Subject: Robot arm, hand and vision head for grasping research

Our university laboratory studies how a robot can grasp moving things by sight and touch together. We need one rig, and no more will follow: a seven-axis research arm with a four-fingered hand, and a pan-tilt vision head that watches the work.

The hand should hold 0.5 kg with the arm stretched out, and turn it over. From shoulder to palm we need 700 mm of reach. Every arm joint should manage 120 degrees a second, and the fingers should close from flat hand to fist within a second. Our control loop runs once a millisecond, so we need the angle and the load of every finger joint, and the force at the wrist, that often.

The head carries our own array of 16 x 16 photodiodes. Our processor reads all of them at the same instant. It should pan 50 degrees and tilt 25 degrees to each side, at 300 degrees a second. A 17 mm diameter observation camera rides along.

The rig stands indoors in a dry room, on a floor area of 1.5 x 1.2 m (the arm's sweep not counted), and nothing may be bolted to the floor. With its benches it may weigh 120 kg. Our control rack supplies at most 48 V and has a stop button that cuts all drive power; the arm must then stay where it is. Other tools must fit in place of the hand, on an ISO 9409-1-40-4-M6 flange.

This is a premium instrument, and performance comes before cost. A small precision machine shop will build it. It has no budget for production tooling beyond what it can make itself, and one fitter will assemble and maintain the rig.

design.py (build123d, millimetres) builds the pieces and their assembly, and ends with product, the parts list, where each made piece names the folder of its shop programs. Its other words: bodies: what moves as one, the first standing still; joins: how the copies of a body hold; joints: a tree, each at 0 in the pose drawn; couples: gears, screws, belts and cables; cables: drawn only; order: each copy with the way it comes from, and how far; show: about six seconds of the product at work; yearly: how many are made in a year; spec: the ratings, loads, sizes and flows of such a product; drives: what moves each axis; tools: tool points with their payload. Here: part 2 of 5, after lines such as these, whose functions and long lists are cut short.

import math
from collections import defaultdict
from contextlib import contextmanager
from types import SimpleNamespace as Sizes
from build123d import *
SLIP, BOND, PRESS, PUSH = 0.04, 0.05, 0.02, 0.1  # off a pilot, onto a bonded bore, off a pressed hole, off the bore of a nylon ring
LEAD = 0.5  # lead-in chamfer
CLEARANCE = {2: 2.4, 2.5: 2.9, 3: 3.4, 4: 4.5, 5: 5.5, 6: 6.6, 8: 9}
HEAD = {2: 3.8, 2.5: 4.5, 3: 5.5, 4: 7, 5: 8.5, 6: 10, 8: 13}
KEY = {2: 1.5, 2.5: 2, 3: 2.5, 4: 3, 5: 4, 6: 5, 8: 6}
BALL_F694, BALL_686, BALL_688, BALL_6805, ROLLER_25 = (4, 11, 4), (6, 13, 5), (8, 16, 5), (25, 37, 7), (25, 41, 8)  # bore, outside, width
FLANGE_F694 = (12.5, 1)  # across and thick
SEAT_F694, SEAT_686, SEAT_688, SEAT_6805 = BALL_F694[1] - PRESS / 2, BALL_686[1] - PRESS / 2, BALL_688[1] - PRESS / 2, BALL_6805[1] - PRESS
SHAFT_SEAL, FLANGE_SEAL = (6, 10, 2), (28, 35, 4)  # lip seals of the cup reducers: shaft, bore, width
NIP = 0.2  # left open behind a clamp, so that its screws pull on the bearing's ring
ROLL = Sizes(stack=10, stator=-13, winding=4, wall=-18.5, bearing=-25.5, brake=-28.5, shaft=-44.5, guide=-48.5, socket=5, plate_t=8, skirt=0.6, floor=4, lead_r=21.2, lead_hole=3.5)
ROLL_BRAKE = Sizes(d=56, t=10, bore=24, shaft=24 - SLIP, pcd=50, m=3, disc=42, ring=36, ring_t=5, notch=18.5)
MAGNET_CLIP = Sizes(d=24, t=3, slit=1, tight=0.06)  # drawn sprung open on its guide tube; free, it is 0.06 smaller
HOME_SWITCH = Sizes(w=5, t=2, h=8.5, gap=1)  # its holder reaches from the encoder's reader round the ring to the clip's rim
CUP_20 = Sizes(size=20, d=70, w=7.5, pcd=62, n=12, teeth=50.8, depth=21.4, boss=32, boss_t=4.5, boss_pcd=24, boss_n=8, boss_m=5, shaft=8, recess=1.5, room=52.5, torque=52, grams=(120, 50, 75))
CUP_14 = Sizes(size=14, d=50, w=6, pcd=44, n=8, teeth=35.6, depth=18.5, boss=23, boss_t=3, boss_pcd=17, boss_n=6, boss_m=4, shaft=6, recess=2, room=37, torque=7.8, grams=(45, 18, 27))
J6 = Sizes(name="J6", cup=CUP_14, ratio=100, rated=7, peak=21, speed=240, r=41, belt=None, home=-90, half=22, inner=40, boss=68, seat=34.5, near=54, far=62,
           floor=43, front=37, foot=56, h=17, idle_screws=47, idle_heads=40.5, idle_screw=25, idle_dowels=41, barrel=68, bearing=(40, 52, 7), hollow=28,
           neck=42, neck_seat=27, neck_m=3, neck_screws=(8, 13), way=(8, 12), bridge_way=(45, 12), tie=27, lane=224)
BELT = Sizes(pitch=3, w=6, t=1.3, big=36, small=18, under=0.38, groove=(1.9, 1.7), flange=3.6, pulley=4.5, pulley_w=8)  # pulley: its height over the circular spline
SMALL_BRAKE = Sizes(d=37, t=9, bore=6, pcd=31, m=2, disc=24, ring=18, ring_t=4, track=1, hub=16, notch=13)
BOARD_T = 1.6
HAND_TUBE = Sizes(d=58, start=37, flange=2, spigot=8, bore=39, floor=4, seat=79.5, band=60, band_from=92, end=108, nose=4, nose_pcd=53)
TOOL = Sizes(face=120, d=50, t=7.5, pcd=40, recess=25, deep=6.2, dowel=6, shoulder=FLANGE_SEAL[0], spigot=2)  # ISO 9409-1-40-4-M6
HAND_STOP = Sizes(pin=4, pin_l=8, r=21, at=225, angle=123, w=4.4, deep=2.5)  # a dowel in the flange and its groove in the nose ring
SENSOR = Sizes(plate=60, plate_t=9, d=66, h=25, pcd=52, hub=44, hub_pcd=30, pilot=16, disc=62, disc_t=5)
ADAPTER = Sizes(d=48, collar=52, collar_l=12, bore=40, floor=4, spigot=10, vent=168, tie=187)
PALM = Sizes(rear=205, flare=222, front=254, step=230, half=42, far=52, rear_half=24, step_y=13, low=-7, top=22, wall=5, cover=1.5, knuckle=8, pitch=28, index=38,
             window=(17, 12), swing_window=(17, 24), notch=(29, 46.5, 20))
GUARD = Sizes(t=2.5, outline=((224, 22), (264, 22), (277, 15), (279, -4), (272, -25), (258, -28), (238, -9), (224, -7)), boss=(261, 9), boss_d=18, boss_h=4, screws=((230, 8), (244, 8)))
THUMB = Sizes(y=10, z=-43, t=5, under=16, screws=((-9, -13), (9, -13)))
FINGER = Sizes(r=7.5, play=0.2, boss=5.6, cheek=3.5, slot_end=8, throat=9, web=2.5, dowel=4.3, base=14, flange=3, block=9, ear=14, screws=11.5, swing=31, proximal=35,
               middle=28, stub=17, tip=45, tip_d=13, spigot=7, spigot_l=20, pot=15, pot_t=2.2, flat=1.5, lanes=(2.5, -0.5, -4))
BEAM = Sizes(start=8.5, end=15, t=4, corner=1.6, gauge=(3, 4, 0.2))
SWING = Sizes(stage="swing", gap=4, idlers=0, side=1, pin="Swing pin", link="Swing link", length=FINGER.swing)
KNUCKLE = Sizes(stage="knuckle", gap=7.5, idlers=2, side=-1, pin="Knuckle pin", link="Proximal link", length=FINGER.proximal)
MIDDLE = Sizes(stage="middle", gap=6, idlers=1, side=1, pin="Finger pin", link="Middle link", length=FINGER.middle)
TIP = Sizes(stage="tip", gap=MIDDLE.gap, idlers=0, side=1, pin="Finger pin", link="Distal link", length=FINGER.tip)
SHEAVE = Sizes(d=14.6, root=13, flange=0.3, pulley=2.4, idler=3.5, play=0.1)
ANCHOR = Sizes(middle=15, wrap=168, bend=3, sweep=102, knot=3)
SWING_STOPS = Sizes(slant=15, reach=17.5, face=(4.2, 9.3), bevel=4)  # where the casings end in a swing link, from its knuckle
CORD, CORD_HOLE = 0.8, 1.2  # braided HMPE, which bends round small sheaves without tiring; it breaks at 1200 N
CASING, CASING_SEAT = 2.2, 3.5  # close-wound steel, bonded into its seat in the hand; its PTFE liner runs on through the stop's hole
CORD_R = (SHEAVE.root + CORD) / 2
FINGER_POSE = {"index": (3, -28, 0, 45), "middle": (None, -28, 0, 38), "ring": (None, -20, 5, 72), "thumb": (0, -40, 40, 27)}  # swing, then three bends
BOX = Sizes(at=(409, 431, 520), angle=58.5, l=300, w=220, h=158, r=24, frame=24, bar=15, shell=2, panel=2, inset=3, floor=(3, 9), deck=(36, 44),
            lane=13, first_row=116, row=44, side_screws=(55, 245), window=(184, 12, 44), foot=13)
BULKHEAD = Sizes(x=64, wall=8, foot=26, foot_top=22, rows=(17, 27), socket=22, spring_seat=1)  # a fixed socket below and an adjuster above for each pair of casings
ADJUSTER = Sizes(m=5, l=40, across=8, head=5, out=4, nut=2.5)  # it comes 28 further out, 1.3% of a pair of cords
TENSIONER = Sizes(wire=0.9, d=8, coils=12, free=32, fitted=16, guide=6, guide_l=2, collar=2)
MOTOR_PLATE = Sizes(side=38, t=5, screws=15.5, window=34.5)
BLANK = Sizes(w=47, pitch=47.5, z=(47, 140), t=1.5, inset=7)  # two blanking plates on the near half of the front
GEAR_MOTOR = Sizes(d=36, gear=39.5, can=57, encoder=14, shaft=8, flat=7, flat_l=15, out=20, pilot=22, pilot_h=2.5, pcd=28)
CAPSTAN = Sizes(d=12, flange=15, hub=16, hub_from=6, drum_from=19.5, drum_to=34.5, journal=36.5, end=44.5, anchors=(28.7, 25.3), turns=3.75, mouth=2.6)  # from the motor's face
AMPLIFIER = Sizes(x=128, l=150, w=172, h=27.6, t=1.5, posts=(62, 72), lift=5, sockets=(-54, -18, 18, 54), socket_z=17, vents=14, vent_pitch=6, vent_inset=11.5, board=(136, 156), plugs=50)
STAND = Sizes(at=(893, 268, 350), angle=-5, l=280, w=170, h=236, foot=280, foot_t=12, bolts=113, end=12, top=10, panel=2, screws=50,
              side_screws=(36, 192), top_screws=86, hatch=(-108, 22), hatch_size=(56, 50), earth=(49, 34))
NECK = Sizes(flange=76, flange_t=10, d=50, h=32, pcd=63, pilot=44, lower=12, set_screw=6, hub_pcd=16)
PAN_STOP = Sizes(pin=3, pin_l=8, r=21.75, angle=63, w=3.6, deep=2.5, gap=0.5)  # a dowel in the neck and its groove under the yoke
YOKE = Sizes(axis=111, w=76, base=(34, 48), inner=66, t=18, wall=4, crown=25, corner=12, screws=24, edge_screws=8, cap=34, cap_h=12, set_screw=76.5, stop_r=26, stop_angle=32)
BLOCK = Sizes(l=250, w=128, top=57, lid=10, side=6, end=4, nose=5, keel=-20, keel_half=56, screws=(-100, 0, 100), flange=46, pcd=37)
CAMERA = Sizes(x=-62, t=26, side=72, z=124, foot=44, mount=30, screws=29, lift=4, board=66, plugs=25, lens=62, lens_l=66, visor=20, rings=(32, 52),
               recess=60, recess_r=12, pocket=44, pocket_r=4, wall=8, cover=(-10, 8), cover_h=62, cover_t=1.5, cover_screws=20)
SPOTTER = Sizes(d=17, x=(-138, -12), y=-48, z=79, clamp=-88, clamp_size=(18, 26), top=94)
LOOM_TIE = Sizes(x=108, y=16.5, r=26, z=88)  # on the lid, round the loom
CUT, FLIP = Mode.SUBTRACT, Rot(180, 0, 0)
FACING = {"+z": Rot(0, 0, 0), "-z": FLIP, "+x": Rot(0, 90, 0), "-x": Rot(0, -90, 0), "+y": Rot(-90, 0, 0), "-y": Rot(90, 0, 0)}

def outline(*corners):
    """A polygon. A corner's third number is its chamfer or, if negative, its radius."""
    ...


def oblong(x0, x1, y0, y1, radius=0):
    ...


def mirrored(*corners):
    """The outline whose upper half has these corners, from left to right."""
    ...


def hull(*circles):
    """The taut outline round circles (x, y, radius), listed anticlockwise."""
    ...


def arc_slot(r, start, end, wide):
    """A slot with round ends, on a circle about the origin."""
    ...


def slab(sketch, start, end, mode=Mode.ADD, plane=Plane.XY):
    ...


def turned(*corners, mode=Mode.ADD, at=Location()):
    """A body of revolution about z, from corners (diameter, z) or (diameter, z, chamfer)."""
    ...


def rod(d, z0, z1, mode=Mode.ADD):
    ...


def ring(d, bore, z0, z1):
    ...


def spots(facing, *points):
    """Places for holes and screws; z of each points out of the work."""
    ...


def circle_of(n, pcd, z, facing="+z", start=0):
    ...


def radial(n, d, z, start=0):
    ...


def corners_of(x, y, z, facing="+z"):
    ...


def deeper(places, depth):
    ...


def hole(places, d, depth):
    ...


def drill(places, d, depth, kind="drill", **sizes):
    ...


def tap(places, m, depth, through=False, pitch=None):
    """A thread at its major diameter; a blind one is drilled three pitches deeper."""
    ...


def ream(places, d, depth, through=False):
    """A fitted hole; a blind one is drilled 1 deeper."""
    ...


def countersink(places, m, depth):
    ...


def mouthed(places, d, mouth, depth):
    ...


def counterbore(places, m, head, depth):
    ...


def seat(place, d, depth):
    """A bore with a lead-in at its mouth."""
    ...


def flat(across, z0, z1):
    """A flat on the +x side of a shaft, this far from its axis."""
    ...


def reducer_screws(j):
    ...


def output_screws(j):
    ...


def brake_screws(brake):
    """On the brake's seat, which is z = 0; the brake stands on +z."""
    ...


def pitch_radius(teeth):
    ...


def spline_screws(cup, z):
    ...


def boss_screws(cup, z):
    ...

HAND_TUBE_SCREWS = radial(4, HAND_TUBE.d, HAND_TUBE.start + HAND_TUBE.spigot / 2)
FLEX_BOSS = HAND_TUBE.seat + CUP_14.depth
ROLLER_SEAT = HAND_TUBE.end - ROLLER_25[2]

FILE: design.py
NOSE_SCREWS = circle_of(4, HAND_TUBE.nose_pcd, HAND_TUBE.end + HAND_TUBE.nose)
SENSOR_FOOT = TOOL.face + SENSOR.plate_t
SENSOR_FACE = SENSOR_FOOT + SENSOR.h
ADAPTER_FOOT = SENSOR_FACE + SENSOR.disc_t
TOOL_DOWEL = circle_of(1, TOOL.pcd, TOOL.face, start=45)
HAND_STOP_PIN = circle_of(1, 2 * HAND_STOP.r, TOOL.face, start=HAND_STOP.at)
ADAPTER_SCREWS = radial(4, ADAPTER.collar, PALM.rear - ADAPTER.spigot / 2)


def make_wrist_neck():
    t, low, spigot = HAND_TUBE, J6.neck_seat, CUP_14.d - SLIP
    with BuildPart() as neck:
        turned((0, low), (J6.neck - SLIP, low, LEAD), (J6.neck - SLIP, t.start - t.flange), (t.d, t.start - t.flange, 1.5), (t.d, t.start), (spigot, t.start),
               (spigot, t.start + t.spigot, LEAD), (t.bore, t.start + t.spigot, LEAD), (t.bore, low + t.floor), (0, low + t.floor))
        drill(corners_of(*J6.neck_screws, low + t.floor), CLEARANCE[3], t.floor)
        drill(spots("+z", (J6.way[0], 0, low + t.floor)), J6.way[1], t.floor)
        tap(deeper(HAND_TUBE_SCREWS, (t.d - CUP_14.d) / 2), 3, 6, through=True)
    return neck.part


def make_hand_tube():
    t, end, bore = HAND_TUBE, HAND_TUBE.end - NIP, ROLLER_25[1] - PRESS / 2
    with BuildPart() as tube:
        turned((CUP_14.d, t.start, LEAD), (t.d, t.start, LEAD), (t.d, t.band_from), (t.band, t.band_from, LEAD), (t.band, end, LEAD), (bore, end, LEAD),
               (bore, ROLLER_SEAT), (CUP_14.room, ROLLER_SEAT), (CUP_14.room, t.seat), (CUP_14.d, t.seat))
        tap(circle_of(4, CUP_14.pcd, t.seat, "-z", 45), 3, 6)
        tap(deeper(NOSE_SCREWS, t.nose + NIP), 2.5, 7)
        countersink(HAND_TUBE_SCREWS, 3, (t.d - CUP_14.d) / 2 + 0.5)
    return tube.part


def make_nose_ring():
    """Clamps the outer ring of the crossed roller bearing, on flange sealant, and holds the flange's lip seal."""
    t, s, bore = HAND_TUBE, HAND_STOP, FLANGE_SEAL[1]
    with BuildPart() as nose:
        turned((bore, t.end), (t.band, t.end, LEAD), (t.band, t.end + t.nose, 0.3), (bore, t.end + t.nose, 0.3))
        countersink(NOSE_SCREWS, 2.5, t.nose)
        slab(arc_slot(s.r, s.at - s.angle, s.at + s.angle, s.w), t.end + t.nose - s.deep, t.end + t.nose, CUT)
    return nose.part


def make_output_hub():
    """The flexspline's screws draw the tool flange toward it, and clamp the inner ring between their shoulders."""
    top = HAND_TUBE.end - TOOL.spigot - NIP
    with BuildPart() as hub:
        turned((CUP_14.boss + SLIP, FLEX_BOSS - 1), (TOOL.shoulder, FLEX_BOSS - 1), (TOOL.shoulder, ROLLER_SEAT), (ROLLER_25[0], ROLLER_SEAT), (ROLLER_25[0], top, LEAD),
               (0, top), (0, FLEX_BOSS), (CUP_14.boss + SLIP, FLEX_BOSS))
        drill(boss_screws(CUP_14, top), CLEARANCE[CUP_14.boss_m], top - FLEX_BOSS)
    return hub.part


def make_tool_flange():
    t, end = TOOL, HAND_TUBE.end
    with BuildPart() as flange:
        turned((0, end - t.spigot), (ROLLER_25[0], end - t.spigot, LEAD), (ROLLER_25[0], end), (t.shoulder, end, 0.3), (t.shoulder, t.face - t.t), (t.d, t.face - t.t, LEAD), (t.d, t.face, LEAD),
               (t.recess, t.face, LEAD), (t.recess, t.face - t.deep), (0, t.face - t.deep))
        tap(boss_screws(CUP_14, t.face - t.deep), CUP_14.boss_m, t.face - t.deep - end + t.spigot, through=True)
        tap(circle_of(4, t.pcd, t.face), 6, t.t, through=True)
        ream(TOOL_DOWEL, t.dowel + PRESS, t.t, through=True)
        ream(HAND_STOP_PIN, HAND_STOP.pin - PRESS, t.t, through=True)
    return flange.part


def make_sensor_plate():
    s, pilot = SENSOR, TOOL.recess - SLIP
    with BuildPart() as plate:
        turned((0, TOOL.face - 3), (pilot, TOOL.face - 3, LEAD), (pilot, TOOL.face), (s.plate, TOOL.face, LEAD), (s.plate, SENSOR_FOOT, 1.5), (s.pilot - SLIP, SENSOR_FOOT),
               (s.pilot - SLIP, SENSOR_FOOT + 2, LEAD), (0, SENSOR_FOOT + 2))
        countersink(circle_of(4, TOOL.pcd, SENSOR_FOOT), 6, s.plate_t)
        tap(circle_of(4, s.pcd, SENSOR_FOOT, start=45), 4, s.plate_t, through=True)
        ream(deeper(TOOL_DOWEL, -s.plate_t), TOOL.dowel - PRESS, s.plate_t, through=True)
    return plate.part


def make_hand_plate():
    s, rim = SENSOR, ADAPTER_FOOT + 1.5
    with BuildPart() as plate:
        turned((0, SENSOR_FACE - 2), (s.pilot - SLIP, SENSOR_FACE - 2, LEAD), (s.pilot - SLIP, SENSOR_FACE), (s.disc, SENSOR_FACE, LEAD), (s.disc, rim, 1),
               (ADAPTER.d + BOND, rim, LEAD), (ADAPTER.d + BOND, ADAPTER_FOOT), (0, ADAPTER_FOOT))
        drill(circle_of(4, s.hub_pcd, ADAPTER_FOOT), CLEARANCE[4], s.disc_t)
    return plate.part


def make_hand_adapter():
    a, floor = ADAPTER, ADAPTER_FOOT + ADAPTER.floor
    with BuildPart() as cup:
        turned((0, ADAPTER_FOOT), (a.d, ADAPTER_FOOT, LEAD), (a.d, PALM.rear - a.collar_l), (a.collar, PALM.rear - a.collar_l, 1), (a.collar, PALM.rear, 1),
               (a.bore, PALM.rear, LEAD), (a.bore, floor), (0, floor))
        drill(circle_of(4, SENSOR.hub_pcd, floor), CLEARANCE[4], a.floor)
        countersink(ADAPTER_SCREWS, 3, (a.collar - a.bore) / 2 + 0.5)
        drill(radial(1, a.d, a.vent, 135), 4, 5)
    return cup.part


# ---------------------------------------------------------------- hand
# a finger piece has its joint's pin along z, reaches out along x and has its back toward y
ON_EDGE = Rot(90, 0, 0)
FINGER_BASES = {
    "index": Pos(PALM.step + FINGER.base, PALM.index, PALM.knuckle),
    "middle": Pos(PALM.front + FINGER.base, 0, PALM.knuckle) * ON_EDGE,
    "ring": Pos(PALM.front + FINGER.base, -PALM.pitch, PALM.knuckle) * ON_EDGE,
    "thumb": Pos(PALM.rear + PALM.wall + THUMB.t + FINGER.base, THUMB.y, THUMB.z) * FLIP,
}
BASE_SCREWS = spots("+x", *[(FINGER.flange - FINGER.base, side * FINGER.screws, 0) for side in (-1, 1)])
PALM_COVER_SCREWS = spots("+z", *[(x, y, PALM.top) for x, y in ((PALM.rear + 3, 17), (PALM.rear + 3, -17), (PALM.flare + 4, PALM.far - 2.5), (PALM.flare + 15, 2.5 - PALM.half), (PALM.front - 2.5, -PALM.pitch / 2))])
GUARD_SCREWS = spots("-y", *[(x, -PALM.half, z) for x, z in GUARD.screws])
THUMB_SCREWS = spots("+x", *[(PALM.rear + PALM.wall, y, z) for y, z in THUMB.screws])
GUARD_PLACE = Pos(0, -PALM.half, 0) * ON_EDGE
THUMB_PLANE = Plane.YZ.offset(PALM.rear + PALM.wall)
GAUGE_X = (BEAM.start + BEAM.end) / 2


def base_seat(finger):
    """The casings' window and the two threads behind a finger's base."""
    base, (high, wide) = FINGER_BASES[finger], PALM.window if FINGER_POSE[finger][0] is None else PALM.swing_window
    slab(oblong(-high / 2, high / 2, -wide / 2, wide / 2, 2.5), -PALM.wall, 0, CUT, Plane(base * Pos(-FINGER.base, 0, 0) * Rot(0, 90, 0) * Rot(0, 0, 90)))
    for place in deeper([base * place for place in BASE_SCREWS], FINGER.flange):
        in_side_wall = place.position.Y > PALM.far - PALM.wall
        tap([place], 2.5, PALM.wall + in_side_wall, through=not in_side_wall)


def make_palm():
    p, w = PALM, PALM.wall
    with BuildPart() as palm:
        slab(outline((p.rear, -p.rear_half), (p.flare, -p.half), (p.front, -p.half), (p.front, p.step_y), (p.step, p.step_y), (p.step, p.far), (p.flare, p.far), (p.rear, p.rear_half)), p.low, p.top)
        slab(outline((p.rear + w, 3 - p.rear_half, -3), (p.flare + 2, w - p.half, -3), (p.front - w, w - p.half, -3), (p.front - w, p.step_y - 3, -3), (p.step - w, p.step_y - 3),
                     (p.step - w, p.far - w, -3), (p.rear + w, p.rear_half - 3, -3)), p.low, p.top, CUT)
        slab(oblong(*p.notch[:2], p.low - 10, p.notch[2], 6.5), p.rear, p.step - w, CUT, Plane.YZ)  # the index finger's casings leave here in an easy bend
        slab(outline((-p.rear_half + 4, p.low), (-p.rear_half + 4, -ADAPTER.bore / 2 - 1, 6), (p.rear_half - 4, -ADAPTER.bore / 2 - 1, 6), (p.rear_half - 4, p.low)), p.rear, p.rear + w, plane=Plane.YZ)
        turned((0, 0), (ADAPTER.bore - SLIP, 0), (ADAPTER.bore - SLIP, ADAPTER.spigot, LEAD), (0, ADAPTER.spigot), at=Pos(p.rear, 0, 0) * FACING["-x"])
        tap([FACING["+x"] * place for place in deeper(ADAPTER_SCREWS, (ADAPTER.collar - ADAPTER.bore) / 2)], 3, 7.5)
        for finger in ("index", "middle", "ring"):
            base_seat(finger)
        tap(PALM_COVER_SCREWS, 2, 6)
        tap(GUARD_SCREWS, 2.5, w, through=True)
        tap(THUMB_SCREWS, 3, 8.5)
    return palm.part


def make_palm_cover():
    p = PALM
    with BuildPart() as cover:
        slab(outline((p.rear, -p.rear_half), (p.flare, -p.half), (p.front, -p.half, -2), (p.front, p.far, -2), (p.flare, p.far), (p.rear, p.rear_half)), p.top, p.top + p.cover)
        drill(deeper(PALM_COVER_SCREWS, -p.cover), CLEARANCE[2], p.cover)
    return cover.part


def make_knuckle_guard():
    g = GUARD
    with BuildPart() as guard:
        slab(outline(*[(x, z, -3.5) for x, z in g.outline]), 0, g.t)
        turned((0, g.t), (g.boss_d, g.t), (g.boss_d, g.t + g.boss_h, -3), (0, g.t + g.boss_h), at=Pos(*g.boss, 0))
        drill(spots("+z", *[(x, z, g.t) for x, z in g.screws]), CLEARANCE[2.5], g.t)
    return guard.part


def make_thumb_plate():
    t, ear = THUMB, FINGER.ear + 1
    with BuildPart() as plate:
        slab(outline((-ear, PALM.low - 1, -2), (-ear, -19, -2), (t.y - ear, -27, -5), (t.y - ear, t.z - t.under, -2), (t.y + ear, t.z - t.under, -2), (t.y + ear, -27, -2), (ear, -19, -5), (ear, PALM.low - 1, -2)), 0, t.t, plane=THUMB_PLANE)
        base_seat("thumb")
        drill(deeper(THUMB_SCREWS, -t.t), CLEARANCE[3], t.t)
    return plate.part


def fork_half(kind):
    return kind.gap + BALL_F694[2]


def root_half(kind):
    return kind.gap - FINGER.play


def slot_of(kind):
    """Floor and ceiling of the slot for a joint's pulley and idlers; the thick cheek lies above it."""
    top = root_half(kind) - FINGER.cheek
    return top - SHEAVE.pulley - 2 * SHEAVE.play - kind.idlers * (SHEAVE.idler + SHEAVE.play), top


def lane_z(kind, lane):
    """Middle of a joint's pulley (lane 0) or of one of its idlers."""
    s, top = SHEAVE, slot_of(kind)[1] - SHEAVE.play
    return top - s.pulley / 2 if lane == 0 else top - s.pulley - lane * (s.idler + s.play) + s.idler / 2


def pin_screw(kind):
    return radial(1, 2 * FINGER.r, root_half(kind) - FINGER.cheek / 2, 90 * kind.side)


def gauge_z(kind):
    """In line with the thick cheek, which carries the torque into the beam."""
    return root_half(kind) - BEAM.gauge[1] / 2 - 0.4


def track_z(side):
    """Of the cord that comes over the back (1) or under the palm (-1), from the pulley's middle."""
    return side * (SHEAVE.pulley / 2 - SHEAVE.flange) / 2


def channel_centre(side):
    return Rot(0, 0, ANCHOR.middle - side * ANCHOR.wrap) * Pos(CORD_R - ANCHOR.bend, 0, 0)


def knot(side, z):
    return channel_centre(side) * Rot(0, 0, -side * ANCHOR.sweep) * Pos(ANCHOR.bend, 0, z)


def fork(kind, place=Location()):
    """The gap for the next link's root, and the seats of two bearings, whose flanges lie inside it and take the link's thrust."""
    f, wide, gap = FINGER, fork_half(kind), kind.gap + FLANGE_F694[1]
    slab(oblong(-f.throat, f.ear, -f.ear, f.ear), -gap, gap, CUT, Plane(place))
    ream([place * Pos(0, 0, wide)], SEAT_F694, 2 * wide, through=True)


def casing_stops(places, depth):
    """Each casing ends on the step of its hole."""
    drill(places, CASING + 0.1, CASING_SEAT)
    drill(places, CORD_HOLE, depth)


def base_stop(side, lane):
    return spots("-x", (-FINGER.base, side * CORD_R, lane))[0]


def swing_stop(side, lane):
    """In the knuckle's frame; it aims at the rim of the knuckle's sheaves."""
    return Rot(0, 0, -side * SWING_STOPS.slant) * spots("-x", (-SWING_STOPS.reach, side * CORD_R, lane))[0]


def finger_base(kind, lanes):
    f, wide, flange = FINGER, fork_half(kind), FINGER.flange - FINGER.base
    with BuildPart() as base:
        slab(mirrored((-f.base, f.ear), (flange, f.ear), (flange, f.block), (-f.throat, f.block), (-f.throat, f.r), (0, f.r)), -wide, wide)
        rod(2 * f.r, -wide, wide)
        fork(kind)
        drill(BASE_SCREWS, CLEARANCE[2.5], f.flange)
        casing_stops([base_stop(side, lane) for side in (-1, 1) for lane in lanes], f.base - f.throat)
    return base.part


def make_finger_base(): return finger_base(KNUCKLE, FINGER.lanes)
def make_swing_base(): return finger_base(SWING, [lane_z(SWING, 0)])


def link_root(kind):
    """Bosses that touch the bearings' inner rings, the slot for the sheaves, the sensing beam, and the holes of pin, set screw, dowel and knots."""
    f, b, root, boss = FINGER, BEAM, root_half(kind), kind.gap - FINGER.play / 4
    rod(f.boss, -boss, boss)
    slab(oblong(-f.ear, f.slot_end, -f.ear, f.ear), *slot_of(kind), CUT)
    for side in (-1, 1):
        slab(oblong(b.start, b.end, side * b.t / 2, side * f.ear, b.corner), -root, root, CUT)
        slab(oblong(0, GAUGE_X, side * f.web, side * f.ear), *slot_of(kind), CUT)
    ream(spots("+z", (0, 0, boss)), BALL_F694[0], 2 * boss, through=True)
    tap(pin_screw(kind), 2, f.r - f.flat, through=True)
    ream(spots("+z", (f.dowel, 0, root)), 2, f.cheek, through=True)  # H7, tight on an m6 dowel
    drill([knot(side, root) for side in (-1, 1)], ANCHOR.knot, f.cheek)  # a new cord is knotted through its hole, and the pulley stays in


def finger_link(kind, following):
    f, length, wide = FINGER, kind.length, fork_half(following)
    with BuildPart() as link:
        slab(hull((0, 0, f.r), (length, 0, f.r)), -wide, wide)
        for z0, z1 in ((-wide, -root_half(kind)), (root_half(kind), wide)):
            slab(oblong(-f.ear, BEAM.end, -f.ear, f.ear), z0, z1, CUT)
        for side in (-1, 1):  # the cords run on both sides of the web
            slab(oblong(0, length, side * f.web, side * f.ear), *slot_of(kind), CUT)
        link_root(kind)
        fork(following, Pos(length, 0, 0))
    return link.part


def make_proximal_link(): return finger_link(KNUCKLE, MIDDLE)
def make_middle_link(): return finger_link(MIDDLE, TIP)


def make_distal_link():
    f, root = FINGER, root_half(TIP)
    with BuildPart() as link:
        rod(2 * f.r, -root, root)
        slab(oblong(0, f.stub, -f.r, f.r), -root, root)
        link_root(TIP)
        turned((0, 0), (f.spigot, 0), (f.spigot, f.spigot_l, LEAD), (0, f.spigot_l), at=Pos(f.stub, 0, 0) * FACING["+x"])
    return link.part


SWING_KNUCKLE = Pos(FINGER.swing, 0, 0) * ON_EDGE


def make_swing_link():
    """Its fork stands square to its root. The casings of the three bends pass over and under the swing joint, and end in its block."""
    f, s, root, wide = FINGER, SWING_STOPS, root_half(SWING), fork_half(KNUCKLE)
    low, high = (Vector(-s.reach, up).rotate(Axis.Z, -s.slant) for up in s.face)
    front, rear = high.Y + (high.X + f.throat) * math.tan(math.radians(s.slant)), f.swing + low.X
    with BuildPart() as link:
        slab(mirrored((low.X, low.Y), (high.X, high.Y), (-f.throat, front), (-f.throat, f.r, -1.6), (0, f.r)), -wide, wide, plane=Plane(SWING_KNUCKLE))
        with Locations(SWING_KNUCKLE):
            Cylinder(f.r, 2 * wide)
        for side in (-1, 1):
            slab(outline((rear, side * (wide - s.bevel)), (rear + s.bevel, side * wide), (rear, side * wide)), -f.ear, f.ear, CUT)
        rod(2 * f.r, -root, root)
        slab(oblong(0, rear, -f.r, f.r), -root, root)
        link_root(SWING)
        fork(KNUCKLE, SWING_KNUCKLE)
        casing_stops([SWING_KNUCKLE * swing_stop(side, lane) for side in (-1, 1) for lane in f.lanes], 7)
    return link.part


def finger_pin(kind):
    """Hardened and ground. It slides in dry; a set screw holds it by one flat, and the other turns the potentiometer."""
    f, d, wide, screw = FINGER, BALL_F694[0] - PRESS, fork_half(kind), pin_screw(kind)[0].position.Z
    with BuildPart() as pin:
        turned((0, -wide), (d, -wide, 0.3), (d, wide + f.pot_t, 0.3), (0, wide + f.pot_t))
        flat(f.flat, wide, wide + f.pot_t)
        flat(f.flat, screw - 1.6, screw + 1.6)
    return pin.part


def make_finger_pin(): return finger_pin(MIDDLE)
def make_knuckle_pin(): return finger_pin(KNUCKLE)
def make_swing_pin(): return finger_pin(SWING)


def sheave(width):
    s, flange, bore = SHEAVE, SHEAVE.flange, BALL_F694[0] + BOND
    turned((bore, 0), (s.d, 0), (s.d, flange), (s.root, flange), (s.root, width - flange), (s.d, width - flange), (s.d, width), (bore, width))


def make_finger_pulley():
    s, a = SHEAVE, ANCHOR
    with BuildPart() as pulley:
        sheave(s.pulley)
        ream(spots("+z", (FINGER.dowel, 0, s.pulley)), 2 + PRESS, s.pulley, through=True)
        drill([knot(side, s.pulley) for side in (-1, 1)], a.knot, s.pulley)
        for side in (-1, 1):
            slab(channel_centre(side) * arc_slot(a.bend, *sorted((0, -side * a.sweep)), CORD_HOLE), s.pulley / 2, s.pulley / 2 + side * s.pulley, CUT)
    return pulley.part


def make_idler():
    with BuildPart() as idler:
        sheave(SHEAVE.idler)
    return idler.part


def make_fingertip():
    f, length = FINGER, FINGER.tip - FINGER.stub
    with BuildPart() as tip:
        turned((f.spigot + 2 * BOND, 0), (f.tip_d, 0), (f.tip_d - 0.6, length, -6), (0, length), (0, f.spigot_l + 0.3), (f.spigot + 2 * BOND, f.spigot_l + 0.3))
    return tip.part


# ---------------------------------------------------------------- motor box
# frames and panels lie in their own xy: x across the box, y up, z outward
BOX_INNER = BOX.w / 2 - BOX.shell
BOX_TIES = [(side * (BOX.w - BOX.bar) / 2, sum(level) / 2) for side in (-1, 1) for level in (BOX.floor, BOX.deck)]
PANEL_SCREWS = spots("+z", *[(side * (BOX.w / 2 - inset), y, 0) for side in (-1, 1) for inset, y in ((9, 14), (14, BOX.h - 14))])
BLANKS = [Pos((k + 0.5) * BLANK.pitch, 0, BOX.panel) for k in range(2)]
BLANK_SCREWS = spots("+z", (0, BLANK.z[0] + BLANK.inset, BLANK.t), (0, BLANK.z[1] - BLANK.inset, BLANK.t))
BOX_FEET = [Pos(BOX.l / 2, 0, 0) * spot for spot in corners_of(BOX.l / 2 - BOX.frame - 28, BOX_INNER - 14, BOX.floor[0], "-z")]
LANES = [(k - 6.5) * BOX.lane for k in range(14)]
BOX_MOTORS = [Pos(BOX.first_row + BOX.row * (0, 2, 1, 3)[k % 4], y, BOX.deck[1] + MOTOR_PLATE.t) * FLIP for k, y in enumerate(LANES)]
OUTBOARD_BEARINGS = [Pos(motor.position.X, motor.position.Y, BOX.floor[1]) for motor in BOX_MOTORS]
GEAR_MOTOR_SCREWS = circle_of(4, GEAR_MOTOR.pcd, 0, start=45)
MOTOR_PLATE_SCREWS = spots("-z", *[(side * MOTOR_PLATE.screws, -side * MOTOR_PLATE.screws, 0) for side in (-1, 1)])
CASING_SOCKETS, ADJUSTERS = (spots("-x", *[(BULKHEAD.x, y + side * BOX.lane / 4, z) for y in LANES]) for side, z in zip((-1, 1), BULKHEAD.rows))
BULKHEAD_TOP = spots("+z", *[(BULKHEAD.x + BULKHEAD.wall / 2, (k + 0.25) * BOX.lane, BOX.deck[0]) for k in (-6, -2, 2, 6)])
BULKHEAD_FOOT = spots("-z", *[(BULKHEAD.x + BULKHEAD.foot / 2, (k - 0.25) * BOX.lane, BOX.floor[1]) for k in (-6, -2, 2, 6)])
SPRING_SEATS = {-1: deeper(CASING_SOCKETS, BULKHEAD.spring_seat), 1: deeper(ADJUSTERS, -ADJUSTER.out - ADJUSTER.head)}
DECK_T, FLOOR_T = BOX.deck[1] - BOX.deck[0], BOX.floor[1] - BOX.floor[0]
SHELL_SCREWS = [place for facing, side in (("-y", -1), ("+y", 1)) for place in spots(facing, *[(x, side * BOX.w / 2, sum(BOX.deck) / 2) for x in BOX.side_screws])]
BOX_SOCKETS = spots("+z", (-40, 100, BOX.panel), (40, 100, BOX.panel))
AMPLIFIER_PLACE = Pos(AMPLIFIER.x, 0, BOX.h)
AMPLIFIER_POSTS = corners_of(*AMPLIFIER.posts, 0)
AMPLIFIER_SOCKETS = spots("-x", *[(-AMPLIFIER.l / 2, y, AMPLIFIER.socket_z) for y in AMPLIFIER.sockets])


def arch(inset, low):
    half, top, r = BOX.w / 2 - inset, BOX.h - inset, BOX.r - inset
    return outline((-half, low), (half, low), (half, top, -r), (-half, top, -r))


def make_box_frame():
    b = BOX
    with BuildPart() as frame:
        slab(arch(0, 0), -b.frame, 0)
        chamfer(frame.edges().group_by(Axis.Z)[-1], 2)
        slab(oblong(b.bar - b.w / 2, b.w / 2 - b.bar, b.floor[1] + 1, b.h - b.bar, 10), -b.frame, 0, CUT)
        counterbore(spots("+z", *[(x, y, 0) for x, y in BOX_TIES]), 3, b.frame - 8, b.frame)
        tap(PANEL_SCREWS, 3, 8)
    return frame.part


def box_panel():
    slab(arch(BOX.inset, BOX.inset - 1), 0, BOX.panel)
    drill(deeper(PANEL_SCREWS, -BOX.panel), CLEARANCE[3], BOX.panel)


def make_front_panel():
    wide, low, high = BOX.window
    with BuildPart() as panel:
        box_panel()
        slab(oblong(-wide / 2, wide / 2, low, high, 3), 0, BOX.panel, CUT)
        drill(deeper([blank * place for blank in BLANKS for place in BLANK_SCREWS], BLANK.t), CLEARANCE[3], BOX.panel)
    return panel.part


def make_blanking_plate():
    with BuildPart() as plate:
        slab(oblong(-BLANK.w / 2, BLANK.w / 2, *BLANK.z, 1), 0, BLANK.t)
        drill(BLANK_SCREWS, CLEARANCE[3], BLANK.t)
    return plate.part


def make_rear_panel():
    with BuildPart() as panel:
        box_panel()
        drill(BOX_SOCKETS, 20.2, BOX.panel)
    return panel.part


def box_plate(level):
    """A plate that ties the two frames together."""
    slab(oblong(BOX.frame, BOX.l - BOX.frame, -BOX_INNER, BOX_INNER), *level)
    ties = [(y, z) for y, z in BOX_TIES if level[0] < z < level[1]]
    tap(spots("-x", *[(BOX.frame, *tie) for tie in ties]) + spots("+x", *[(BOX.l - BOX.frame, *tie) for tie in ties]), 3, 9)

def make_box_floor():
    with BuildPart() as floor:
        box_plate(BOX.floor)
        for place in OUTBOARD_BEARINGS:
            seat(place, SEAT_688, BALL_688[2])
        drill(OUTBOARD_BEARINGS, BALL_688[1] - 2, FLOOR_T)
        drill(deeper(BULKHEAD_FOOT, -FLOOR_T), CLEARANCE[3], FLOOR_T)
        tap(BOX_FEET, 5, FLOOR_T, through=True)
    return floor.part


def make_motor_deck():
    """With the shell off, every adjuster and lock nut lies open in its notch, and each motor lifts out with its capstan."""
    notch = LANES[-1] + 12
    with BuildPart() as deck:
        box_plate(BOX.deck)
        slab(oblong(0, BULKHEAD.x, -notch, notch, 6.5), *BOX.deck, CUT)
        hole([motor * Pos(0, 0, MOTOR_PLATE.t) * FLIP for motor in BOX_MOTORS], MOTOR_PLATE.window, DECK_T)
        tap(deeper([motor * place for motor in BOX_MOTORS for place in MOTOR_PLATE_SCREWS], MOTOR_PLATE.t), 3, DECK_T, through=True)
        drill(deeper(BULKHEAD_TOP, -DECK_T), CLEARANCE[3], DECK_T)
        tap(deeper(SHELL_SCREWS, BOX.shell), 3, 7)
    return deck.part


def make_motor_plate():
    p = MOTOR_PLATE
    with BuildPart() as plate:
        slab(oblong(-p.side / 2, p.side / 2, -p.side / 2, p.side / 2, 2), 0, p.t)
        drill([FLIP], GEAR_MOTOR.pilot + 0.1, p.t)
        drill(deeper(GEAR_MOTOR_SCREWS[::2], -p.t) + MOTOR_PLATE_SCREWS, CLEARANCE[3], p.t)
    return plate.part


def make_bulkhead():
    b, low, high = BULKHEAD, BOX.floor[1], BOX.deck[0]
    with BuildPart() as wall:
        section = outline((b.x, low), (b.x + b.foot, low), (b.x + b.foot, b.foot_top), (b.x + b.wall, b.foot_top), (b.x + b.wall, high), (b.x, high))
        slab(section, 8 - BOX_INNER, BOX_INNER - 8, plane=Plane.XZ)
        tap(ADJUSTERS, ADJUSTER.m, b.wall, through=True)
        drill(CASING_SOCKETS, TENSIONER.d + 0.4, b.spring_seat)
        drill(CASING_SOCKETS, CASING + 0.1, b.socket)
        drill([place * FLIP for place in deeper(CASING_SOCKETS, b.foot)], CORD_HOLE, b.foot - b.socket)
        tap(BULKHEAD_TOP + BULKHEAD_FOOT, 3, 9)
    return wall.part


def make_casing_spring():
    t = TENSIONER
    with BuildPart() as spring:
        ring(t.d, t.d - 2 * t.wire, 0, t.fitted)
    return spring.part


def make_box_shell():
    b = BOX
    with BuildPart() as shell:
        slab(arch(0, 0), b.frame + 0.2, b.l - b.frame - 0.2, plane=Plane.YZ)
        slab(arch(b.shell, -1), 0, b.l, CUT, Plane.YZ)
        drill(SHELL_SCREWS, CLEARANCE[3], b.shell)
        drill([AMPLIFIER_PLACE * place for place in AMPLIFIER_POSTS], CLEARANCE[3], b.shell)
    return shell.part


CAPSTAN_SCREW = radial(1, CAPSTAN.hub, (CAPSTAN.hub_from + CAPSTAN.drum_from) / 2)


def make_capstan():
    """Its journal runs in the box's floor. Each cord keeps three dead turns, and passes a countersunk cross hole to its knot."""
    c, journal, top = CAPSTAN, BALL_688[0] - PRESS, Pos(0, 0, CAPSTAN.hub_from) * FLIP
    mouths = [radial(1, c.d, z, 180 * k)[0] for k, z in enumerate(c.anchors)]
    with BuildPart() as drum:
        turned((0, c.hub_from), (c.hub, c.hub_from, 0.3), (c.hub, c.drum_from), (c.d, c.drum_from), (c.d, c.drum_to), (c.flange, c.drum_to),
               (c.flange, c.journal), (journal, c.journal), (journal, c.end, LEAD), (0, c.end))
        mouthed([top], GEAR_MOTOR.shaft - 0.2, GEAR_MOTOR.shaft + 2 * LEAD, 1)
        ream([top], GEAR_MOTOR.shaft + PRESS, GEAR_MOTOR.out + 0.5 - c.hub_from)
        tap(CAPSTAN_SCREW, 4, 5, through=True)
        mouthed(mouths, CORD_HOLE, c.mouth, c.d - ANCHOR.knot)
        drill([place * FLIP for place in deeper(mouths, c.d)], ANCHOR.knot, ANCHOR.knot + 0.5)
    return drum.part


def channel(half, low, high, t):
    """Section of a folded U that opens toward high."""
    way = math.copysign(t, high - low)
    return outline((-half, high), (-half, low, -2 * t), (half, low, -2 * t), (half, high), (half - t, high), (half - t, low + way, -t), (t - half, low + way, -t), (t - half, high))


def make_amplifier_tray():
    a = AMPLIFIER
    with BuildPart() as tray:
        slab(channel(a.l / 2, 0, a.h - a.t - 0.3, a.t), 2 * a.t + 0.2 - a.w / 2, a.w / 2 - 2 * a.t - 0.2, plane=Plane.XZ)
        drill(deeper(AMPLIFIER_POSTS, -a.t), CLEARANCE[3], a.t)
        drill(AMPLIFIER_SOCKETS + spots("+x", (a.l / 2, 0, a.socket_z)), 12.2, a.t)
    return tray.part


def make_amplifier_cover():
    a = AMPLIFIER
    with BuildPart() as cover:
        slab(channel(a.w / 2, a.h, 1, a.t), -a.l / 2, a.l / 2, plane=Plane.YZ)
        drill(deeper(AMPLIFIER_POSTS, -a.h), CLEARANCE[3], a.t)
        with BuildSketch():  # the vents stand clear of the bends
            with GridLocations(a.vent_pitch, a.w - 2 * a.vent_inset, a.vents, 2):
                SlotOverall(8, 3, rotation=90)
        extrude(amount=a.h, mode=CUT)
    return cover.part


def make_amplifier_board():
    long, wide = AMPLIFIER.board
    with BuildPart() as board:
        slab(oblong(-long / 2, long / 2, -wide / 2, wide / 2), 0, BOARD_T)
        drill(deeper(AMPLIFIER_POSTS, -BOARD_T), 3.2, BOARD_T)
    return board.part


# ---------------------------------------------------------------- vision head
# the stand's origin lies on its foot plate, under the pan axis
STAND_INNER = STAND.w / 2 - STAND.panel
STAND_UNDER = STAND.h - STAND.top
STAND_BOLTS = corners_of(STAND.bolts, STAND.bolts, 0)
PANEL_EDGE = [(side * (STAND.l - STAND.end) / 2, z) for side in (-1, 1) for z in STAND.side_screws]
PANEL_TOP = [(side * STAND.top_screws, STAND.h - STAND.top / 2) for side in (-1, 1)]
HATCH_SCREWS = spots("+z", *[(STAND.hatch[0] - 12, STAND.hatch[1] + side * 18, STAND.h) for side in (-1, 1)])
EARTH_SCREW = spots("+z", (*STAND.earth, STAND.h))
NECK_SCREWS = circle_of(4, NECK.pcd, NECK.flange_t, start=45)
PAN_STOP_PIN = spots("+z", (PAN_STOP.r, 0, NECK.h))
PAN_STOP_DEPTH = PAN_STOP.pin_l - PAN_STOP.gap - 2
STAND_SOCKET, STAND_GLAND = spots("+x", (STAND.l / 2, 55, 30), (STAND.l / 2, 55, 195))


def stand_ties(z, facing):
    return corners_of((STAND.l - STAND.end) / 2, STAND.screws, z, facing)


def make_stand_foot():
    s = STAND
    with BuildPart() as foot:
        slab(oblong(-s.l / 2, s.l / 2, -s.foot / 2, s.foot / 2), -s.foot_t, 0)
        counterbore(STAND_BOLTS, 6, 6.5, s.foot_t)
        counterbore(stand_ties(-s.foot_t, "-z"), 4, 5, s.foot_t)
    return foot.part


def stand_end():
    slab(oblong(STAND.l / 2 - STAND.end, STAND.l / 2, -STAND_INNER, STAND_INNER), 0, STAND_UNDER)
    tap(stand_ties(0, "-z")[2:] + stand_ties(STAND_UNDER, "+z")[2:], 4, 12)
    for facing, side in (("-y", -1), ("+y", 1)):
        tap(spots(facing, *[(x, side * STAND_INNER, z) for x, z in PANEL_EDGE[2:]]), 3, 7)


def make_stand_front():
    with BuildPart() as end:
        stand_end()
    return end.part


def make_stand_rear():
    with BuildPart() as end:
        stand_end()
        tap([STAND_SOCKET], 20, STAND.end, through=True, pitch=1)  # for the motors' socket
        tap([STAND_GLAND], 12, STAND.end, through=True, pitch=1.5)  # for the gland of the tilt motor's lead
    return end.part


def make_stand_top():
    s = STAND
    with BuildPart() as top:
        slab(oblong(-s.l / 2, s.l / 2, -STAND_INNER, STAND_INNER), STAND_UNDER, s.h)
        counterbore(stand_ties(s.h, "+z"), 4, 4.5, s.top)
        drill([Pos(0, 0, s.h - 2)], 12, s.top - 2)
        drill(spots("-z", (0, 0, STAND_UNDER)), GEAR_MOTOR.pilot + 0.1, GEAR_MOTOR.pilot_h + 0.5)
        seat(Pos(0, 0, s.h), NECK.pilot, 2)
        counterbore(circle_of(4, GEAR_MOTOR.pcd, s.h - 2, start=45), 3, 3.5, s.top - 2)
        tap(deeper([Pos(0, 0, s.h) * place for place in NECK_SCREWS], NECK.flange_t), 4, s.top, through=True)
        tap(HATCH_SCREWS + EARTH_SCREW, 4, s.top, through=True)
        drill(spots("+z", (*s.hatch, s.h)), 20, s.top)
        for facing, side in (("-y", -1), ("+y", 1)):
            tap(spots(facing, *[(x, side * STAND_INNER, z) for x, z in PANEL_TOP]), 3, 7)
    return top.part


def make_stand_panel():
    s = STAND
    with BuildPart() as panel:
        slab(oblong(-s.l / 2, s.l / 2, 0.3, s.h), 0, s.panel)
        drill(spots("+z", *[(x, y, s.panel) for x, y in PANEL_EDGE + PANEL_TOP]), CLEARANCE[3], s.panel)
    return panel.part


def make_hatch():
    (x, y), (long, wide) = STAND.hatch, STAND.hatch_size
    with BuildPart() as hatch:
        slab(oblong(x - long / 2 + 8, x + long / 2 + 8, y - wide / 2, y + wide / 2, 2), STAND.h, STAND.h + STAND.panel)
        drill(deeper(HATCH_SCREWS, -STAND.panel), CLEARANCE[4], STAND.panel)
    return hatch.part


def make_pan_neck():
    n, outside, w = NECK, SEAT_6805, BALL_6805[2]
    with BuildPart() as neck:
        turned((outside, -1.8, LEAD), (n.pilot - SLIP, -1.8, LEAD), (n.pilot - SLIP, 0), (n.flange, 0, LEAD), (n.flange, n.flange_t, 1), (n.d, n.flange_t), (n.d, n.h, LEAD),
               (outside, n.h, LEAD), (outside, n.h - w), (33, n.h - w), (33, n.lower + w), (outside, n.lower + w))
        counterbore(NECK_SCREWS, 4, 4.5, n.flange_t)
        ream(PAN_STOP_PIN, PAN_STOP.pin - PRESS, PAN_STOP_DEPTH)
        drill(radial(1, n.flange, n.set_screw), 4, n.flange / 2 - 17)  # reaches the spindle's set screw
    return neck.part


def make_pan_spindle():
    n, top = NECK, YOKE.base[0] - 2.1
    with BuildPart() as spindle:
        turned((GEAR_MOTOR.shaft + PRESS, 2, 0.3), (29, 2, LEAD), (29, n.lower), (BALL_6805[0], n.lower), (BALL_6805[0], top + 1.1, LEAD), (GEAR_MOTOR.shaft + PRESS, top + 1.1))
        tap(radial(1, 29, n.set_screw), 4, 12, through=True)
        tap(circle_of(4, n.hub_pcd, top + 1.1, start=45), 3, 9)
    return spindle.part


def make_yoke_base():
    y, (low, high), s = YOKE, YOKE.base, PAN_STOP
    with BuildPart() as base:
        slab(oblong(-y.w / 2, y.w / 2, -y.inner, y.inner), low, high)
        rod(29, NECK.h, low)
        rod(NECK.d, NECK.h + s.gap, low)
        slab(arc_slot(s.r, -s.angle, s.angle, s.w), NECK.h + s.gap, NECK.h + s.gap + s.deep, CUT)
        rod(BALL_6805[0] + SLIP, NECK.h, NECK.h + 1, CUT)
        counterbore(circle_of(4, NECK.hub_pcd, high, start=45), 3, 6, high - NECK.h)
        for facing, side in (("-y", -1), ("+y", 1)):
            tap(spots(facing, *[(x, side * y.inner, (low + high) / 2) for x in (-y.screws, y.screws)]), 5, 13)
    return base.part


YOKE_SCREWS = spots("+z", *[(x, sum(YOKE.base) / 2 - YOKE.axis, YOKE.inner + YOKE.t) for x in (-YOKE.screws, YOKE.screws)])
TILT_MOTOR_SCREWS = circle_of(4, GEAR_MOTOR.pcd, YOKE.inner + YOKE.t - YOKE.wall, "-z", 45)
YOKE_EDGE_SCREWS = spots("+x", *[(YOKE.w / 2, side * YOKE.edge_screws, YOKE.inner + YOKE.t / 2) for side in (-1, 1)])


def make_yoke_cheek():
    """z is the tilt axis, outward."""
    y, outer, low = YOKE, YOKE.inner + YOKE.t, YOKE.base[0] - YOKE.axis
    with BuildPart() as part:
        slab(outline((-y.w / 2, low), (y.w / 2, low), (y.w / 2, y.crown, y.corner), (-y.w / 2, y.crown, y.corner)), y.inner, outer)
        seat(Pos(0, 0, y.inner) * FLIP, SEAT_6805, BALL_6805[2])
        rod(35, y.inner, outer - y.wall, CUT)
        rod(GEAR_MOTOR.pilot + 0.1, y.inner, outer, CUT)
        drill(TILT_MOTOR_SCREWS, CLEARANCE[3], y.wall)
        counterbore(YOKE_SCREWS, 5, 9, y.t)
        drill(spots("+y", (0, y.crown, y.set_screw)), 4, 9)
        tap(YOKE_EDGE_SCREWS, 3, 7)
        slab(arc_slot(y.stop_r, -y.stop_angle, y.stop_angle, 4.6), y.inner, y.inner + 2.5, CUT)  # its ends catch the head when the power is off
    return part.part


def make_tilt_cap():
    y, outer = YOKE, YOKE.inner + YOKE.t
    with BuildPart() as cap:
        turned((0, outer - 2.5), (GEAR_MOTOR.pilot, outer - 2.5, LEAD), (GEAR_MOTOR.pilot, outer), (y.cap, outer), (y.cap, outer + y.cap_h, 1), (0, outer + y.cap_h))
        tap(deeper(TILT_MOTOR_SCREWS, y.wall), 3, y.cap_h, through=True)
    return cap.part


BLOCK_INNER = BLOCK.w / 2 - BLOCK.side
TRUNNION_SCREWS = circle_of(4, BLOCK.pcd, BLOCK_INNER - 4, "-z", 45)
TILT_STOP = spots("+z", (YOKE.stop_r, 0, BLOCK.w / 2))
LID_SCREWS = spots("+z", *[(x, side * (BLOCK.w - BLOCK.side) / 2, BLOCK.top) for x in BLOCK.screws for side in (-1, 1)])
END_SCREWS = spots("+x", *[(BLOCK.l / 2, side * (BLOCK.w - BLOCK.side) / 2, (BLOCK.nose + BLOCK.top - BLOCK.lid) / 2) for side in (-1, 1)])
CAMERA_FOOT_SCREWS = spots("-z", *[(CAMERA.x + CAMERA.t / 2, y, BLOCK.top - BLOCK.lid) for y in (-14, 14)])
CLAMP_SCREWS = spots("-z", *[(SPOTTER.clamp, SPOTTER.y + y, BLOCK.top - BLOCK.lid) for y in (-6, 6)])
SENSOR_SEAT = CAMERA.x + CAMERA.t + CAMERA.lift
SENSOR_SCREWS = spots("+x", *[(SENSOR_SEAT, a * CAMERA.screws, CAMERA.z + b * CAMERA.screws) for a in (-1, 1) for b in (-1, 1)])
CAMERA_COVERS = [Pos(CAMERA.x + CAMERA.t, 0, CAMERA.z) * side * Pos(0, 0, CAMERA.side / 2) for side in (ON_EDGE, ON_EDGE * FLIP)]
CAMERA_COVER_SCREWS = spots("+z", *[(CAMERA.cover[0] / 2, k * CAMERA.cover_screws, CAMERA.cover_t) for k in (-1, 0, 1)])


def make_trunnion():
    y, end = YOKE, YOKE.inner + YOKE.t - YOKE.wall - 0.5
    with BuildPart() as stub:
        turned((GEAR_MOTOR.shaft + PRESS, BLOCK_INNER - 4), (BLOCK.flange, BLOCK_INNER - 4, LEAD), (BLOCK.flange, BLOCK_INNER), (29 - SLIP, BLOCK_INNER), (29 - SLIP, y.inner),
               (BALL_6805[0], y.inner), (BALL_6805[0], y.inner + BALL_6805[2], LEAD), (20, y.inner + BALL_6805[2]), (20, end, LEAD), (GEAR_MOTOR.shaft + PRESS, end, 0.3))
        drill(TRUNNION_SCREWS, CLEARANCE[3], 4)
        tap(radial(1, 20, y.set_screw, 90), 4, 7, through=True)
    return stub.part


def make_block_side():
    """z is the tilt axis, outward."""
    b, half, under = BLOCK, BLOCK.l / 2 - BLOCK.end, BLOCK.top - BLOCK.lid
    with BuildPart() as side:
        slab(outline((-half, b.nose), (-b.keel_half, b.keel), (b.keel_half, b.keel), (half, b.nose), (half, under), (-half, under)), BLOCK_INNER, b.w / 2)
        rod(29, BLOCK_INNER, b.w / 2, CUT)
        tap(deeper(TRUNNION_SCREWS, 4), 3, b.side, through=True)
        ream(TILT_STOP, 4 - PRESS, b.side, through=True)
        tap(spots("+y", *[(x, under, (b.w - b.side) / 2) for x in b.screws]), 3, 8)
        for facing, end in (("-x", -half), ("+x", half)):
            tap(spots(facing, (end, (b.nose + under) / 2, (b.w - b.side) / 2)), 3, 7)
    return side.part


def make_block_end():
    b = BLOCK
    with BuildPart() as end:
        slab(oblong(-b.w / 2, b.w / 2, b.nose, b.top - b.lid - 0.2), b.l / 2 - b.end, b.l / 2, plane=Plane.YZ)
        drill(END_SCREWS, CLEARANCE[3], b.end)
    return end.part


def make_block_lid():
    b = BLOCK
    with BuildPart() as lid:
        slab(oblong(-b.l / 2, b.l / 2, -b.w / 2, b.w / 2), b.top - b.lid, b.top)
        drill(LID_SCREWS, CLEARANCE[3], b.lid)
        drill(CAMERA_FOOT_SCREWS + CLAMP_SCREWS, CLEARANCE[4], b.lid)
        drill(spots("+z", *[(LOOM_TIE.x, LOOM_TIE.y + side * LOOM_TIE.r, b.top) for side in (-1, 1)]), 5, b.lid)
    return lid.part


def make_camera_body():
    """The pixel board closes on its rim, which keeps the room's light from the array; the square pocket clears the corner pixels."""
    c, half, axis = CAMERA, CAMERA.side / 2, Plane.YZ.shift_origin((0, 0, CAMERA.z))
    with BuildPart() as body:
        slab(outline((-c.foot / 2, BLOCK.top), (c.foot / 2, BLOCK.top), (c.foot / 2, c.z - half - 8, -7), (half, c.z - half + 2), (half, c.z + half, -4), (-half, c.z + half, -4),
                     (-half, c.z - half + 2), (-c.foot / 2, c.z - half - 8, -7)), c.x, SENSOR_SEAT, plane=Plane.YZ)
        slab(oblong(-half + 4, half - 4, half - 2.5, half), SENSOR_SEAT, c.x + c.t + c.visor, plane=axis)
        for side, radius, floor in ((c.recess, c.recess_r, c.x + c.t), (c.pocket, c.pocket_r, c.x + c.wall)):
            slab(oblong(-side / 2, side / 2, -side / 2, side / 2, radius), floor, SENSOR_SEAT, CUT, axis)
        tap(spots("-x", (c.x, 0, c.z)), c.mount, c.wall, through=True, pitch=1)  # lens mount
        tap(SENSOR_SCREWS, 3, 8)
        tap(deeper([cover * place for cover in CAMERA_COVERS for place in CAMERA_COVER_SCREWS], c.cover_t), 2.5, 6)
        tap(deeper(CAMERA_FOOT_SCREWS, BLOCK.lid), 4, 11)
    return body.part


def make_camera_cover():
    """Shades the pixel board's edge."""
    c = CAMERA
    with BuildPart() as cover:
        slab(oblong(*c.cover, -c.cover_h / 2, c.cover_h / 2, 1), 0, c.cover_t)
        drill(CAMERA_COVER_SCREWS, CLEARANCE[2.5], c.cover_t)
    return cover.part


def make_pixel_board():
    c = CAMERA
    with BuildPart() as board:
        slab(oblong(-c.board / 2, c.board / 2, -c.board / 2, c.board / 2), 0, BOARD_T)
        drill(corners_of(c.screws, c.screws, BOARD_T), 3.2, BOARD_T)
    return board.part


def make_spotter_clamp():
    s, (long, wide) = SPOTTER, SPOTTER.clamp_size
    with BuildPart() as clamp:
        slab(outline((s.y - wide / 2, BLOCK.top), (s.y + wide / 2, BLOCK.top), (s.y + wide / 2, s.top, 5), (s.y - wide / 2, s.top, 5)), s.clamp - long / 2, s.clamp + long / 2, plane=Plane.YZ)
        drill(spots("+x", (s.clamp + long / 2, s.y, s.z)), s.d + 0.1, long)
        tap(deeper(CLAMP_SCREWS, BLOCK.lid), 4, 8)
        tap(spots("+z", (s.clamp, s.y, s.top)), 4, 8, through=True)
    return clamp.part


# ---------------------------------------------------------------- bought: fasteners and bearings
def hexagon(across, z0, z1, mode=Mode.ADD):
    with BuildSketch() as sketch:
        RegularPolygon(across / 2, 6, major_radius=False)
    slab(sketch.sketch, z0, z1, mode)


def make_screw(standard, m, length):
    tip, key, cone = (m, -length, 0.1 * m), KEY[m], 0.62 * m
    with BuildPart() as screw:
        if standard == "ISO4762":
            turned((0, -length), tip, (m, 0), (HEAD[m], 0), (HEAD[m], m, 0.1 * m), (0, m))
            hexagon(key, 0.45 * m, m, CUT)
        elif standard == "ISO7380":
            turned((0, -length), tip, (m, 0), (1.9 * m, 0), (1.9 * m, 0.1 * m), (1.6 * m, 0.33 * m), (m, 0.55 * m), (0, 0.55 * m))
            hexagon(0.62 * m, 0.2 * m, m, CUT)
        elif standard == "ISO10642":
            turned((0, -length), tip, (m, -cone), (2.24 * m, 0), (0, 0))
            hexagon(0.62 * m, -0.4 * m, 0, CUT)
        else:
            turned((0, -length), tip, (m, 0), (0, 0))
            hexagon(m / 2, -0.45 * m, 0, CUT)
    return screw.part


def make_dowel(d, length):
    with BuildPart() as pin:
        turned((0, 0), (d, 0, 0.1 * d), (d, length, 0.1 * d), (0, length))
    return pin.part


def make_sleeve(d, bore, length):
    with BuildPart() as sleeve:
        ring(d, bore, 0, length)
    return sleeve.part


def make_nut(across, bore, length):
    with BuildPart() as nut:
        hexagon(across, 0, length)
        rod(bore, 0, length, CUT)
    return nut.part


def make_inner_ring(bore, outside, w):
    d = bore + 0.32 * (outside - bore)
    with BuildPart() as inner:
        turned((bore, 0), (d, 0), (d, w / 3), (d - 0.8, w / 3), (d - 0.8, 2 * w / 3), (d, 2 * w / 3), (d, w), (bore, w))
    return inner.part


def make_wave_washer(w):
    turns = [math.radians(turn) for turn in range(0, 360, 10)]
    edges = [Edge.make_spline([(d / 2 * math.cos(a), d / 2 * math.sin(a), (w.fitted - w.t) / 2 * (1 + math.cos(3 * a))) for a in turns], periodic=True) for d in (w.bore, w.d)]
    with BuildPart() as washer:
        extrude(Face.make_surface_from_curves(*edges), amount=w.t, dir=(0, 0, 1))
    return washer.part


def make_lip_seal(shaft, bore, w):
    """Open toward -z; the lip is drawn as it sits on the shaft."""
    section = ((1, 0), (1, 1), (0.35, 1), (0, 0.35), (0.12, 0.2), (0.5, 0.7), (0.75, 0.7), (0.75, 0))
    with BuildPart() as seal:
        turned(*[(shaft + out * (bore - shaft), up * w) for out, up in section])
    return seal.part


def make_outer_ring(bore, outside, w):
    shield, race = bore + 0.32 * (outside - bore) + 0.2, bore + 0.7 * (outside - bore)
    balls = [(shield, 2 * w / 3 - 0.05), (shield - 0.8, 2 * w / 3 - 0.05), (shield - 0.8, w / 3 + 0.05), (shield, w / 3 + 0.05)]
    with BuildPart() as outer:
        turned((shield, 0.3), (race, 0.3), (race, 0), (outside, 0), (outside, w), (race, w), (race, w - 0.3), (shield, w - 0.3), *balls)
        if (bore, outside, w) == BALL_F694:
            ring(FLANGE_F694[0], outside, w - FLANGE_F694[1], w)
    return outer.part


# ---------------------------------------------------------------- bought: reducers, motors, brakes, encoders
def make_reducer_housing(j):
    with BuildPart() as case:
        turned((j.shaft + 0.9, -j.depth), (j.body, -j.depth, 0.8), (j.body, 0), (j.flange, 0), (j.flange, j.flange_t), (j.body, j.flange_t), (j.body, j.face - 1, 0.8),
               (j.out + 0.9, j.face - 1), (j.out + 0.9, 2), (j.shaft + 0.9, 2))
        drill(reducer_screws(j), 3.5, j.flange_t)
    return case.part


def make_reducer_output(j):
    with BuildPart() as disc:
        turned((j.shaft + 0.9, 2.3), (j.out, 2.3), (j.out, j.face, 0.2), (j.shaft + 0.9, j.face))
        drill(deeper(output_screws(j), ROLL.plate_t), j.out_m, 8)
    return disc.part


def make_reducer_input(j):
    with BuildPart() as shaft:
        turned((j.bore, j.end), (j.spigot, j.end, LEAD), (j.spigot, -j.depth - 0.4), (j.shaft, -j.depth - 0.4), (j.shaft, j.face + 1, LEAD), (j.bore, j.face + 1))
    return shaft.part


def stator_slots(d, gap, stack, mode):
    with Locations((0, 0, stack / 2)):
        with PolarLocations((d + gap) / 4 - 0.15, 12, start_angle=15):
            Box((d - gap) / 2 - 3.7, gap / 8, stack, mode=mode)


def make_stator(d, gap, stack):
    with BuildPart() as iron:
        ring(d, gap, 0, stack)
        stator_slots(d, gap, stack, CUT)
    return iron.part


def make_winding(d, gap, stack, high):
    with BuildPart() as coils:
        stator_slots(d, gap, stack, Mode.ADD)
        for start, end in ((0, -high), (stack, stack + high)):
            turned((gap + 2.6, start), (d - 3.2, start), (d - 3.2, end, 1), (gap + 2.6, end, 1))
    return coils.part


def make_rotor(gap, bore, length):
    with BuildPart() as magnets:
        ring(gap - 1.2, bore, 0, length)
        with Locations((0, 0, length / 2)):
            with PolarLocations(gap / 2 - 0.6, 14):
                Box(3, 0.5, length, mode=CUT)  # between the magnets
    return magnets.part


def make_brake_body(b):
    with BuildPart() as body:
        turned((b.bore + 7, 0), (b.d, 0), (b.d, b.t), (b.bore + 1, b.t), (b.bore + 1, 4.2), (b.disc + 1, 4.2), (b.disc + 1, 1.8), (b.bore + 7, 1.8))
        drill(deeper(brake_screws(b), -b.t), CLEARANCE[b.m], b.t)
        slab(oblong(b.notch, b.d, -2.5, 2.5), 0, b.t, CUT)  # the stator's lead passes here
    return body.part


def d_bore(d, length):
    """For a shaft with a flat 0.5 deep."""
    with BuildSketch() as sketch:
        Circle(d / 2)
        with Locations((d - 0.5, 0)):
            Rectangle(d, d, mode=CUT)
    slab(sketch.sketch, 0, length, CUT)


def make_brake_disc(b):
    with BuildPart() as disc:
        turned((0, 0.5), (b.bore + 5, 0.5), (b.bore + 5, 2), (min(b.disc, 2 * b.notch - 1), 2), (min(b.disc, 2 * b.notch - 1), 4), (0, 4))
        d_bore(b.bore, 5)
    return disc.part


def make_roll_encoder_ring():
    b = ROLL_BRAKE
    with BuildPart() as track:
        rod(b.ring, 0, b.ring_t)
        d_bore(b.bore, b.ring_t)
        ring(b.bore + 1, b.shaft - PUSH, 0, b.ring_t)  # it grips the shaft, and the flat drives it
    return track.part


ENCODER_SCREW = radial(1, SMALL_BRAKE.hub, (SMALL_BRAKE.track + SMALL_BRAKE.ring_t) / 2)


def make_motor_encoder_ring():
    b = SMALL_BRAKE
    with BuildPart() as track:
        turned((0, 0), (b.ring, 0), (b.ring, b.track), (b.hub, b.track), (b.hub, b.ring_t), (0, b.ring_t))
        d_bore(b.bore, b.ring_t)
        drill(ENCODER_SCREW, 2, b.hub / 2)
    return track.part


def make_magnet_clip(bore):
    """Slit, so that it springs onto its tube. A 2 x 2 magnet is moulded into its rim, and faces the home switch in the middle of the joint's range."""
    c = MAGNET_CLIP
    with BuildPart() as clip:
        ring(c.d, bore - c.tight, 0, c.t)
        slab(oblong(0, c.d, -c.slit / 2, c.slit / 2), 0, c.t, CUT)
    return clip.part


def make_encoder_reader(b):
    """Held by the brake's screws."""
    with BuildPart() as reader:
        ring(b.d, b.ring + 1, 0, 1.5)
        slab(oblong(-5, 5, b.ring / 2 + 0.5, b.d / 2 - 1.5), 1.5, b.ring_t - 0.5)
        if b is ROLL_BRAKE:
            s = HOME_SWITCH
            nose, post = -MAGNET_CLIP.d / 2 - s.gap, -b.ring / 2 - s.gap
            slab(oblong(-s.w / 2, s.w / 2, post - s.t, post), 1.5, s.h)
            slab(oblong(-s.w / 2, s.w / 2, post, nose), s.h - s.t, s.h)
        drill(deeper(brake_screws(b), -1.5), CLEARANCE[b.m], 1.5)
        slab(oblong(max(b.notch, b.ring / 2 + 2), b.d, -2.5, 2.5), 0, 1.5, CUT)
    return reader.part


def make_circular_spline(cup):
    with BuildPart() as spline:
        turned((cup.teeth + 0.1, 0), (cup.d, 0, LEAD), (cup.d, cup.w, LEAD), (cup.teeth + 0.1, cup.w))
        drill(spline_screws(cup, cup.w), CLEARANCE[3], cup.w)
    return spline.part


def make_flexspline(cup):
    d, low, bore = cup.teeth - 0.3, -cup.depth, 16 if cup is CUP_20 else 11
    with BuildPart() as flex:
        turned((bore, low), (cup.boss, low), (cup.boss, low + 2), (d - 0.4, low + 2, 1.8), (d - 0.4, -0.5), (d, 0), (d, cup.w - 0.2), (d - 1.4, cup.w - 0.2), (d - 1.4, low + 2.5, 1.5),
               (cup.boss, low + 2.5), (cup.boss, low + cup.boss_t), (bore, low + cup.boss_t))
        drill(boss_screws(cup, low + cup.boss_t), CLEARANCE[cup.boss_m], cup.boss_t)
    return flex.part


WAVE_SCREW = radial(1, 16, -2.3)


def make_wave_generator(cup):
    d, top, race = cup.teeth - 1.9, cup.w - 0.3, 0.82 * cup.teeth
    with BuildPart() as plug:
        turned((cup.shaft, -4.6), (16, -4.6), (16, 0), (d, 0), (d, top), (race + 2, top), (race + 2, top - 1), (race - 2, top - 1), (race - 2, top), (16, top), (16, cup.w - cup.recess), (cup.shaft, cup.w - cup.recess))
        drill(WAVE_SCREW, 3, 7)
    return plug.part


def pulley_d(teeth):
    return 2 * (pitch_radius(teeth) - BELT.under)


def pulley_screw(teeth):
    return radial(1, pulley_d(teeth), 5.6)
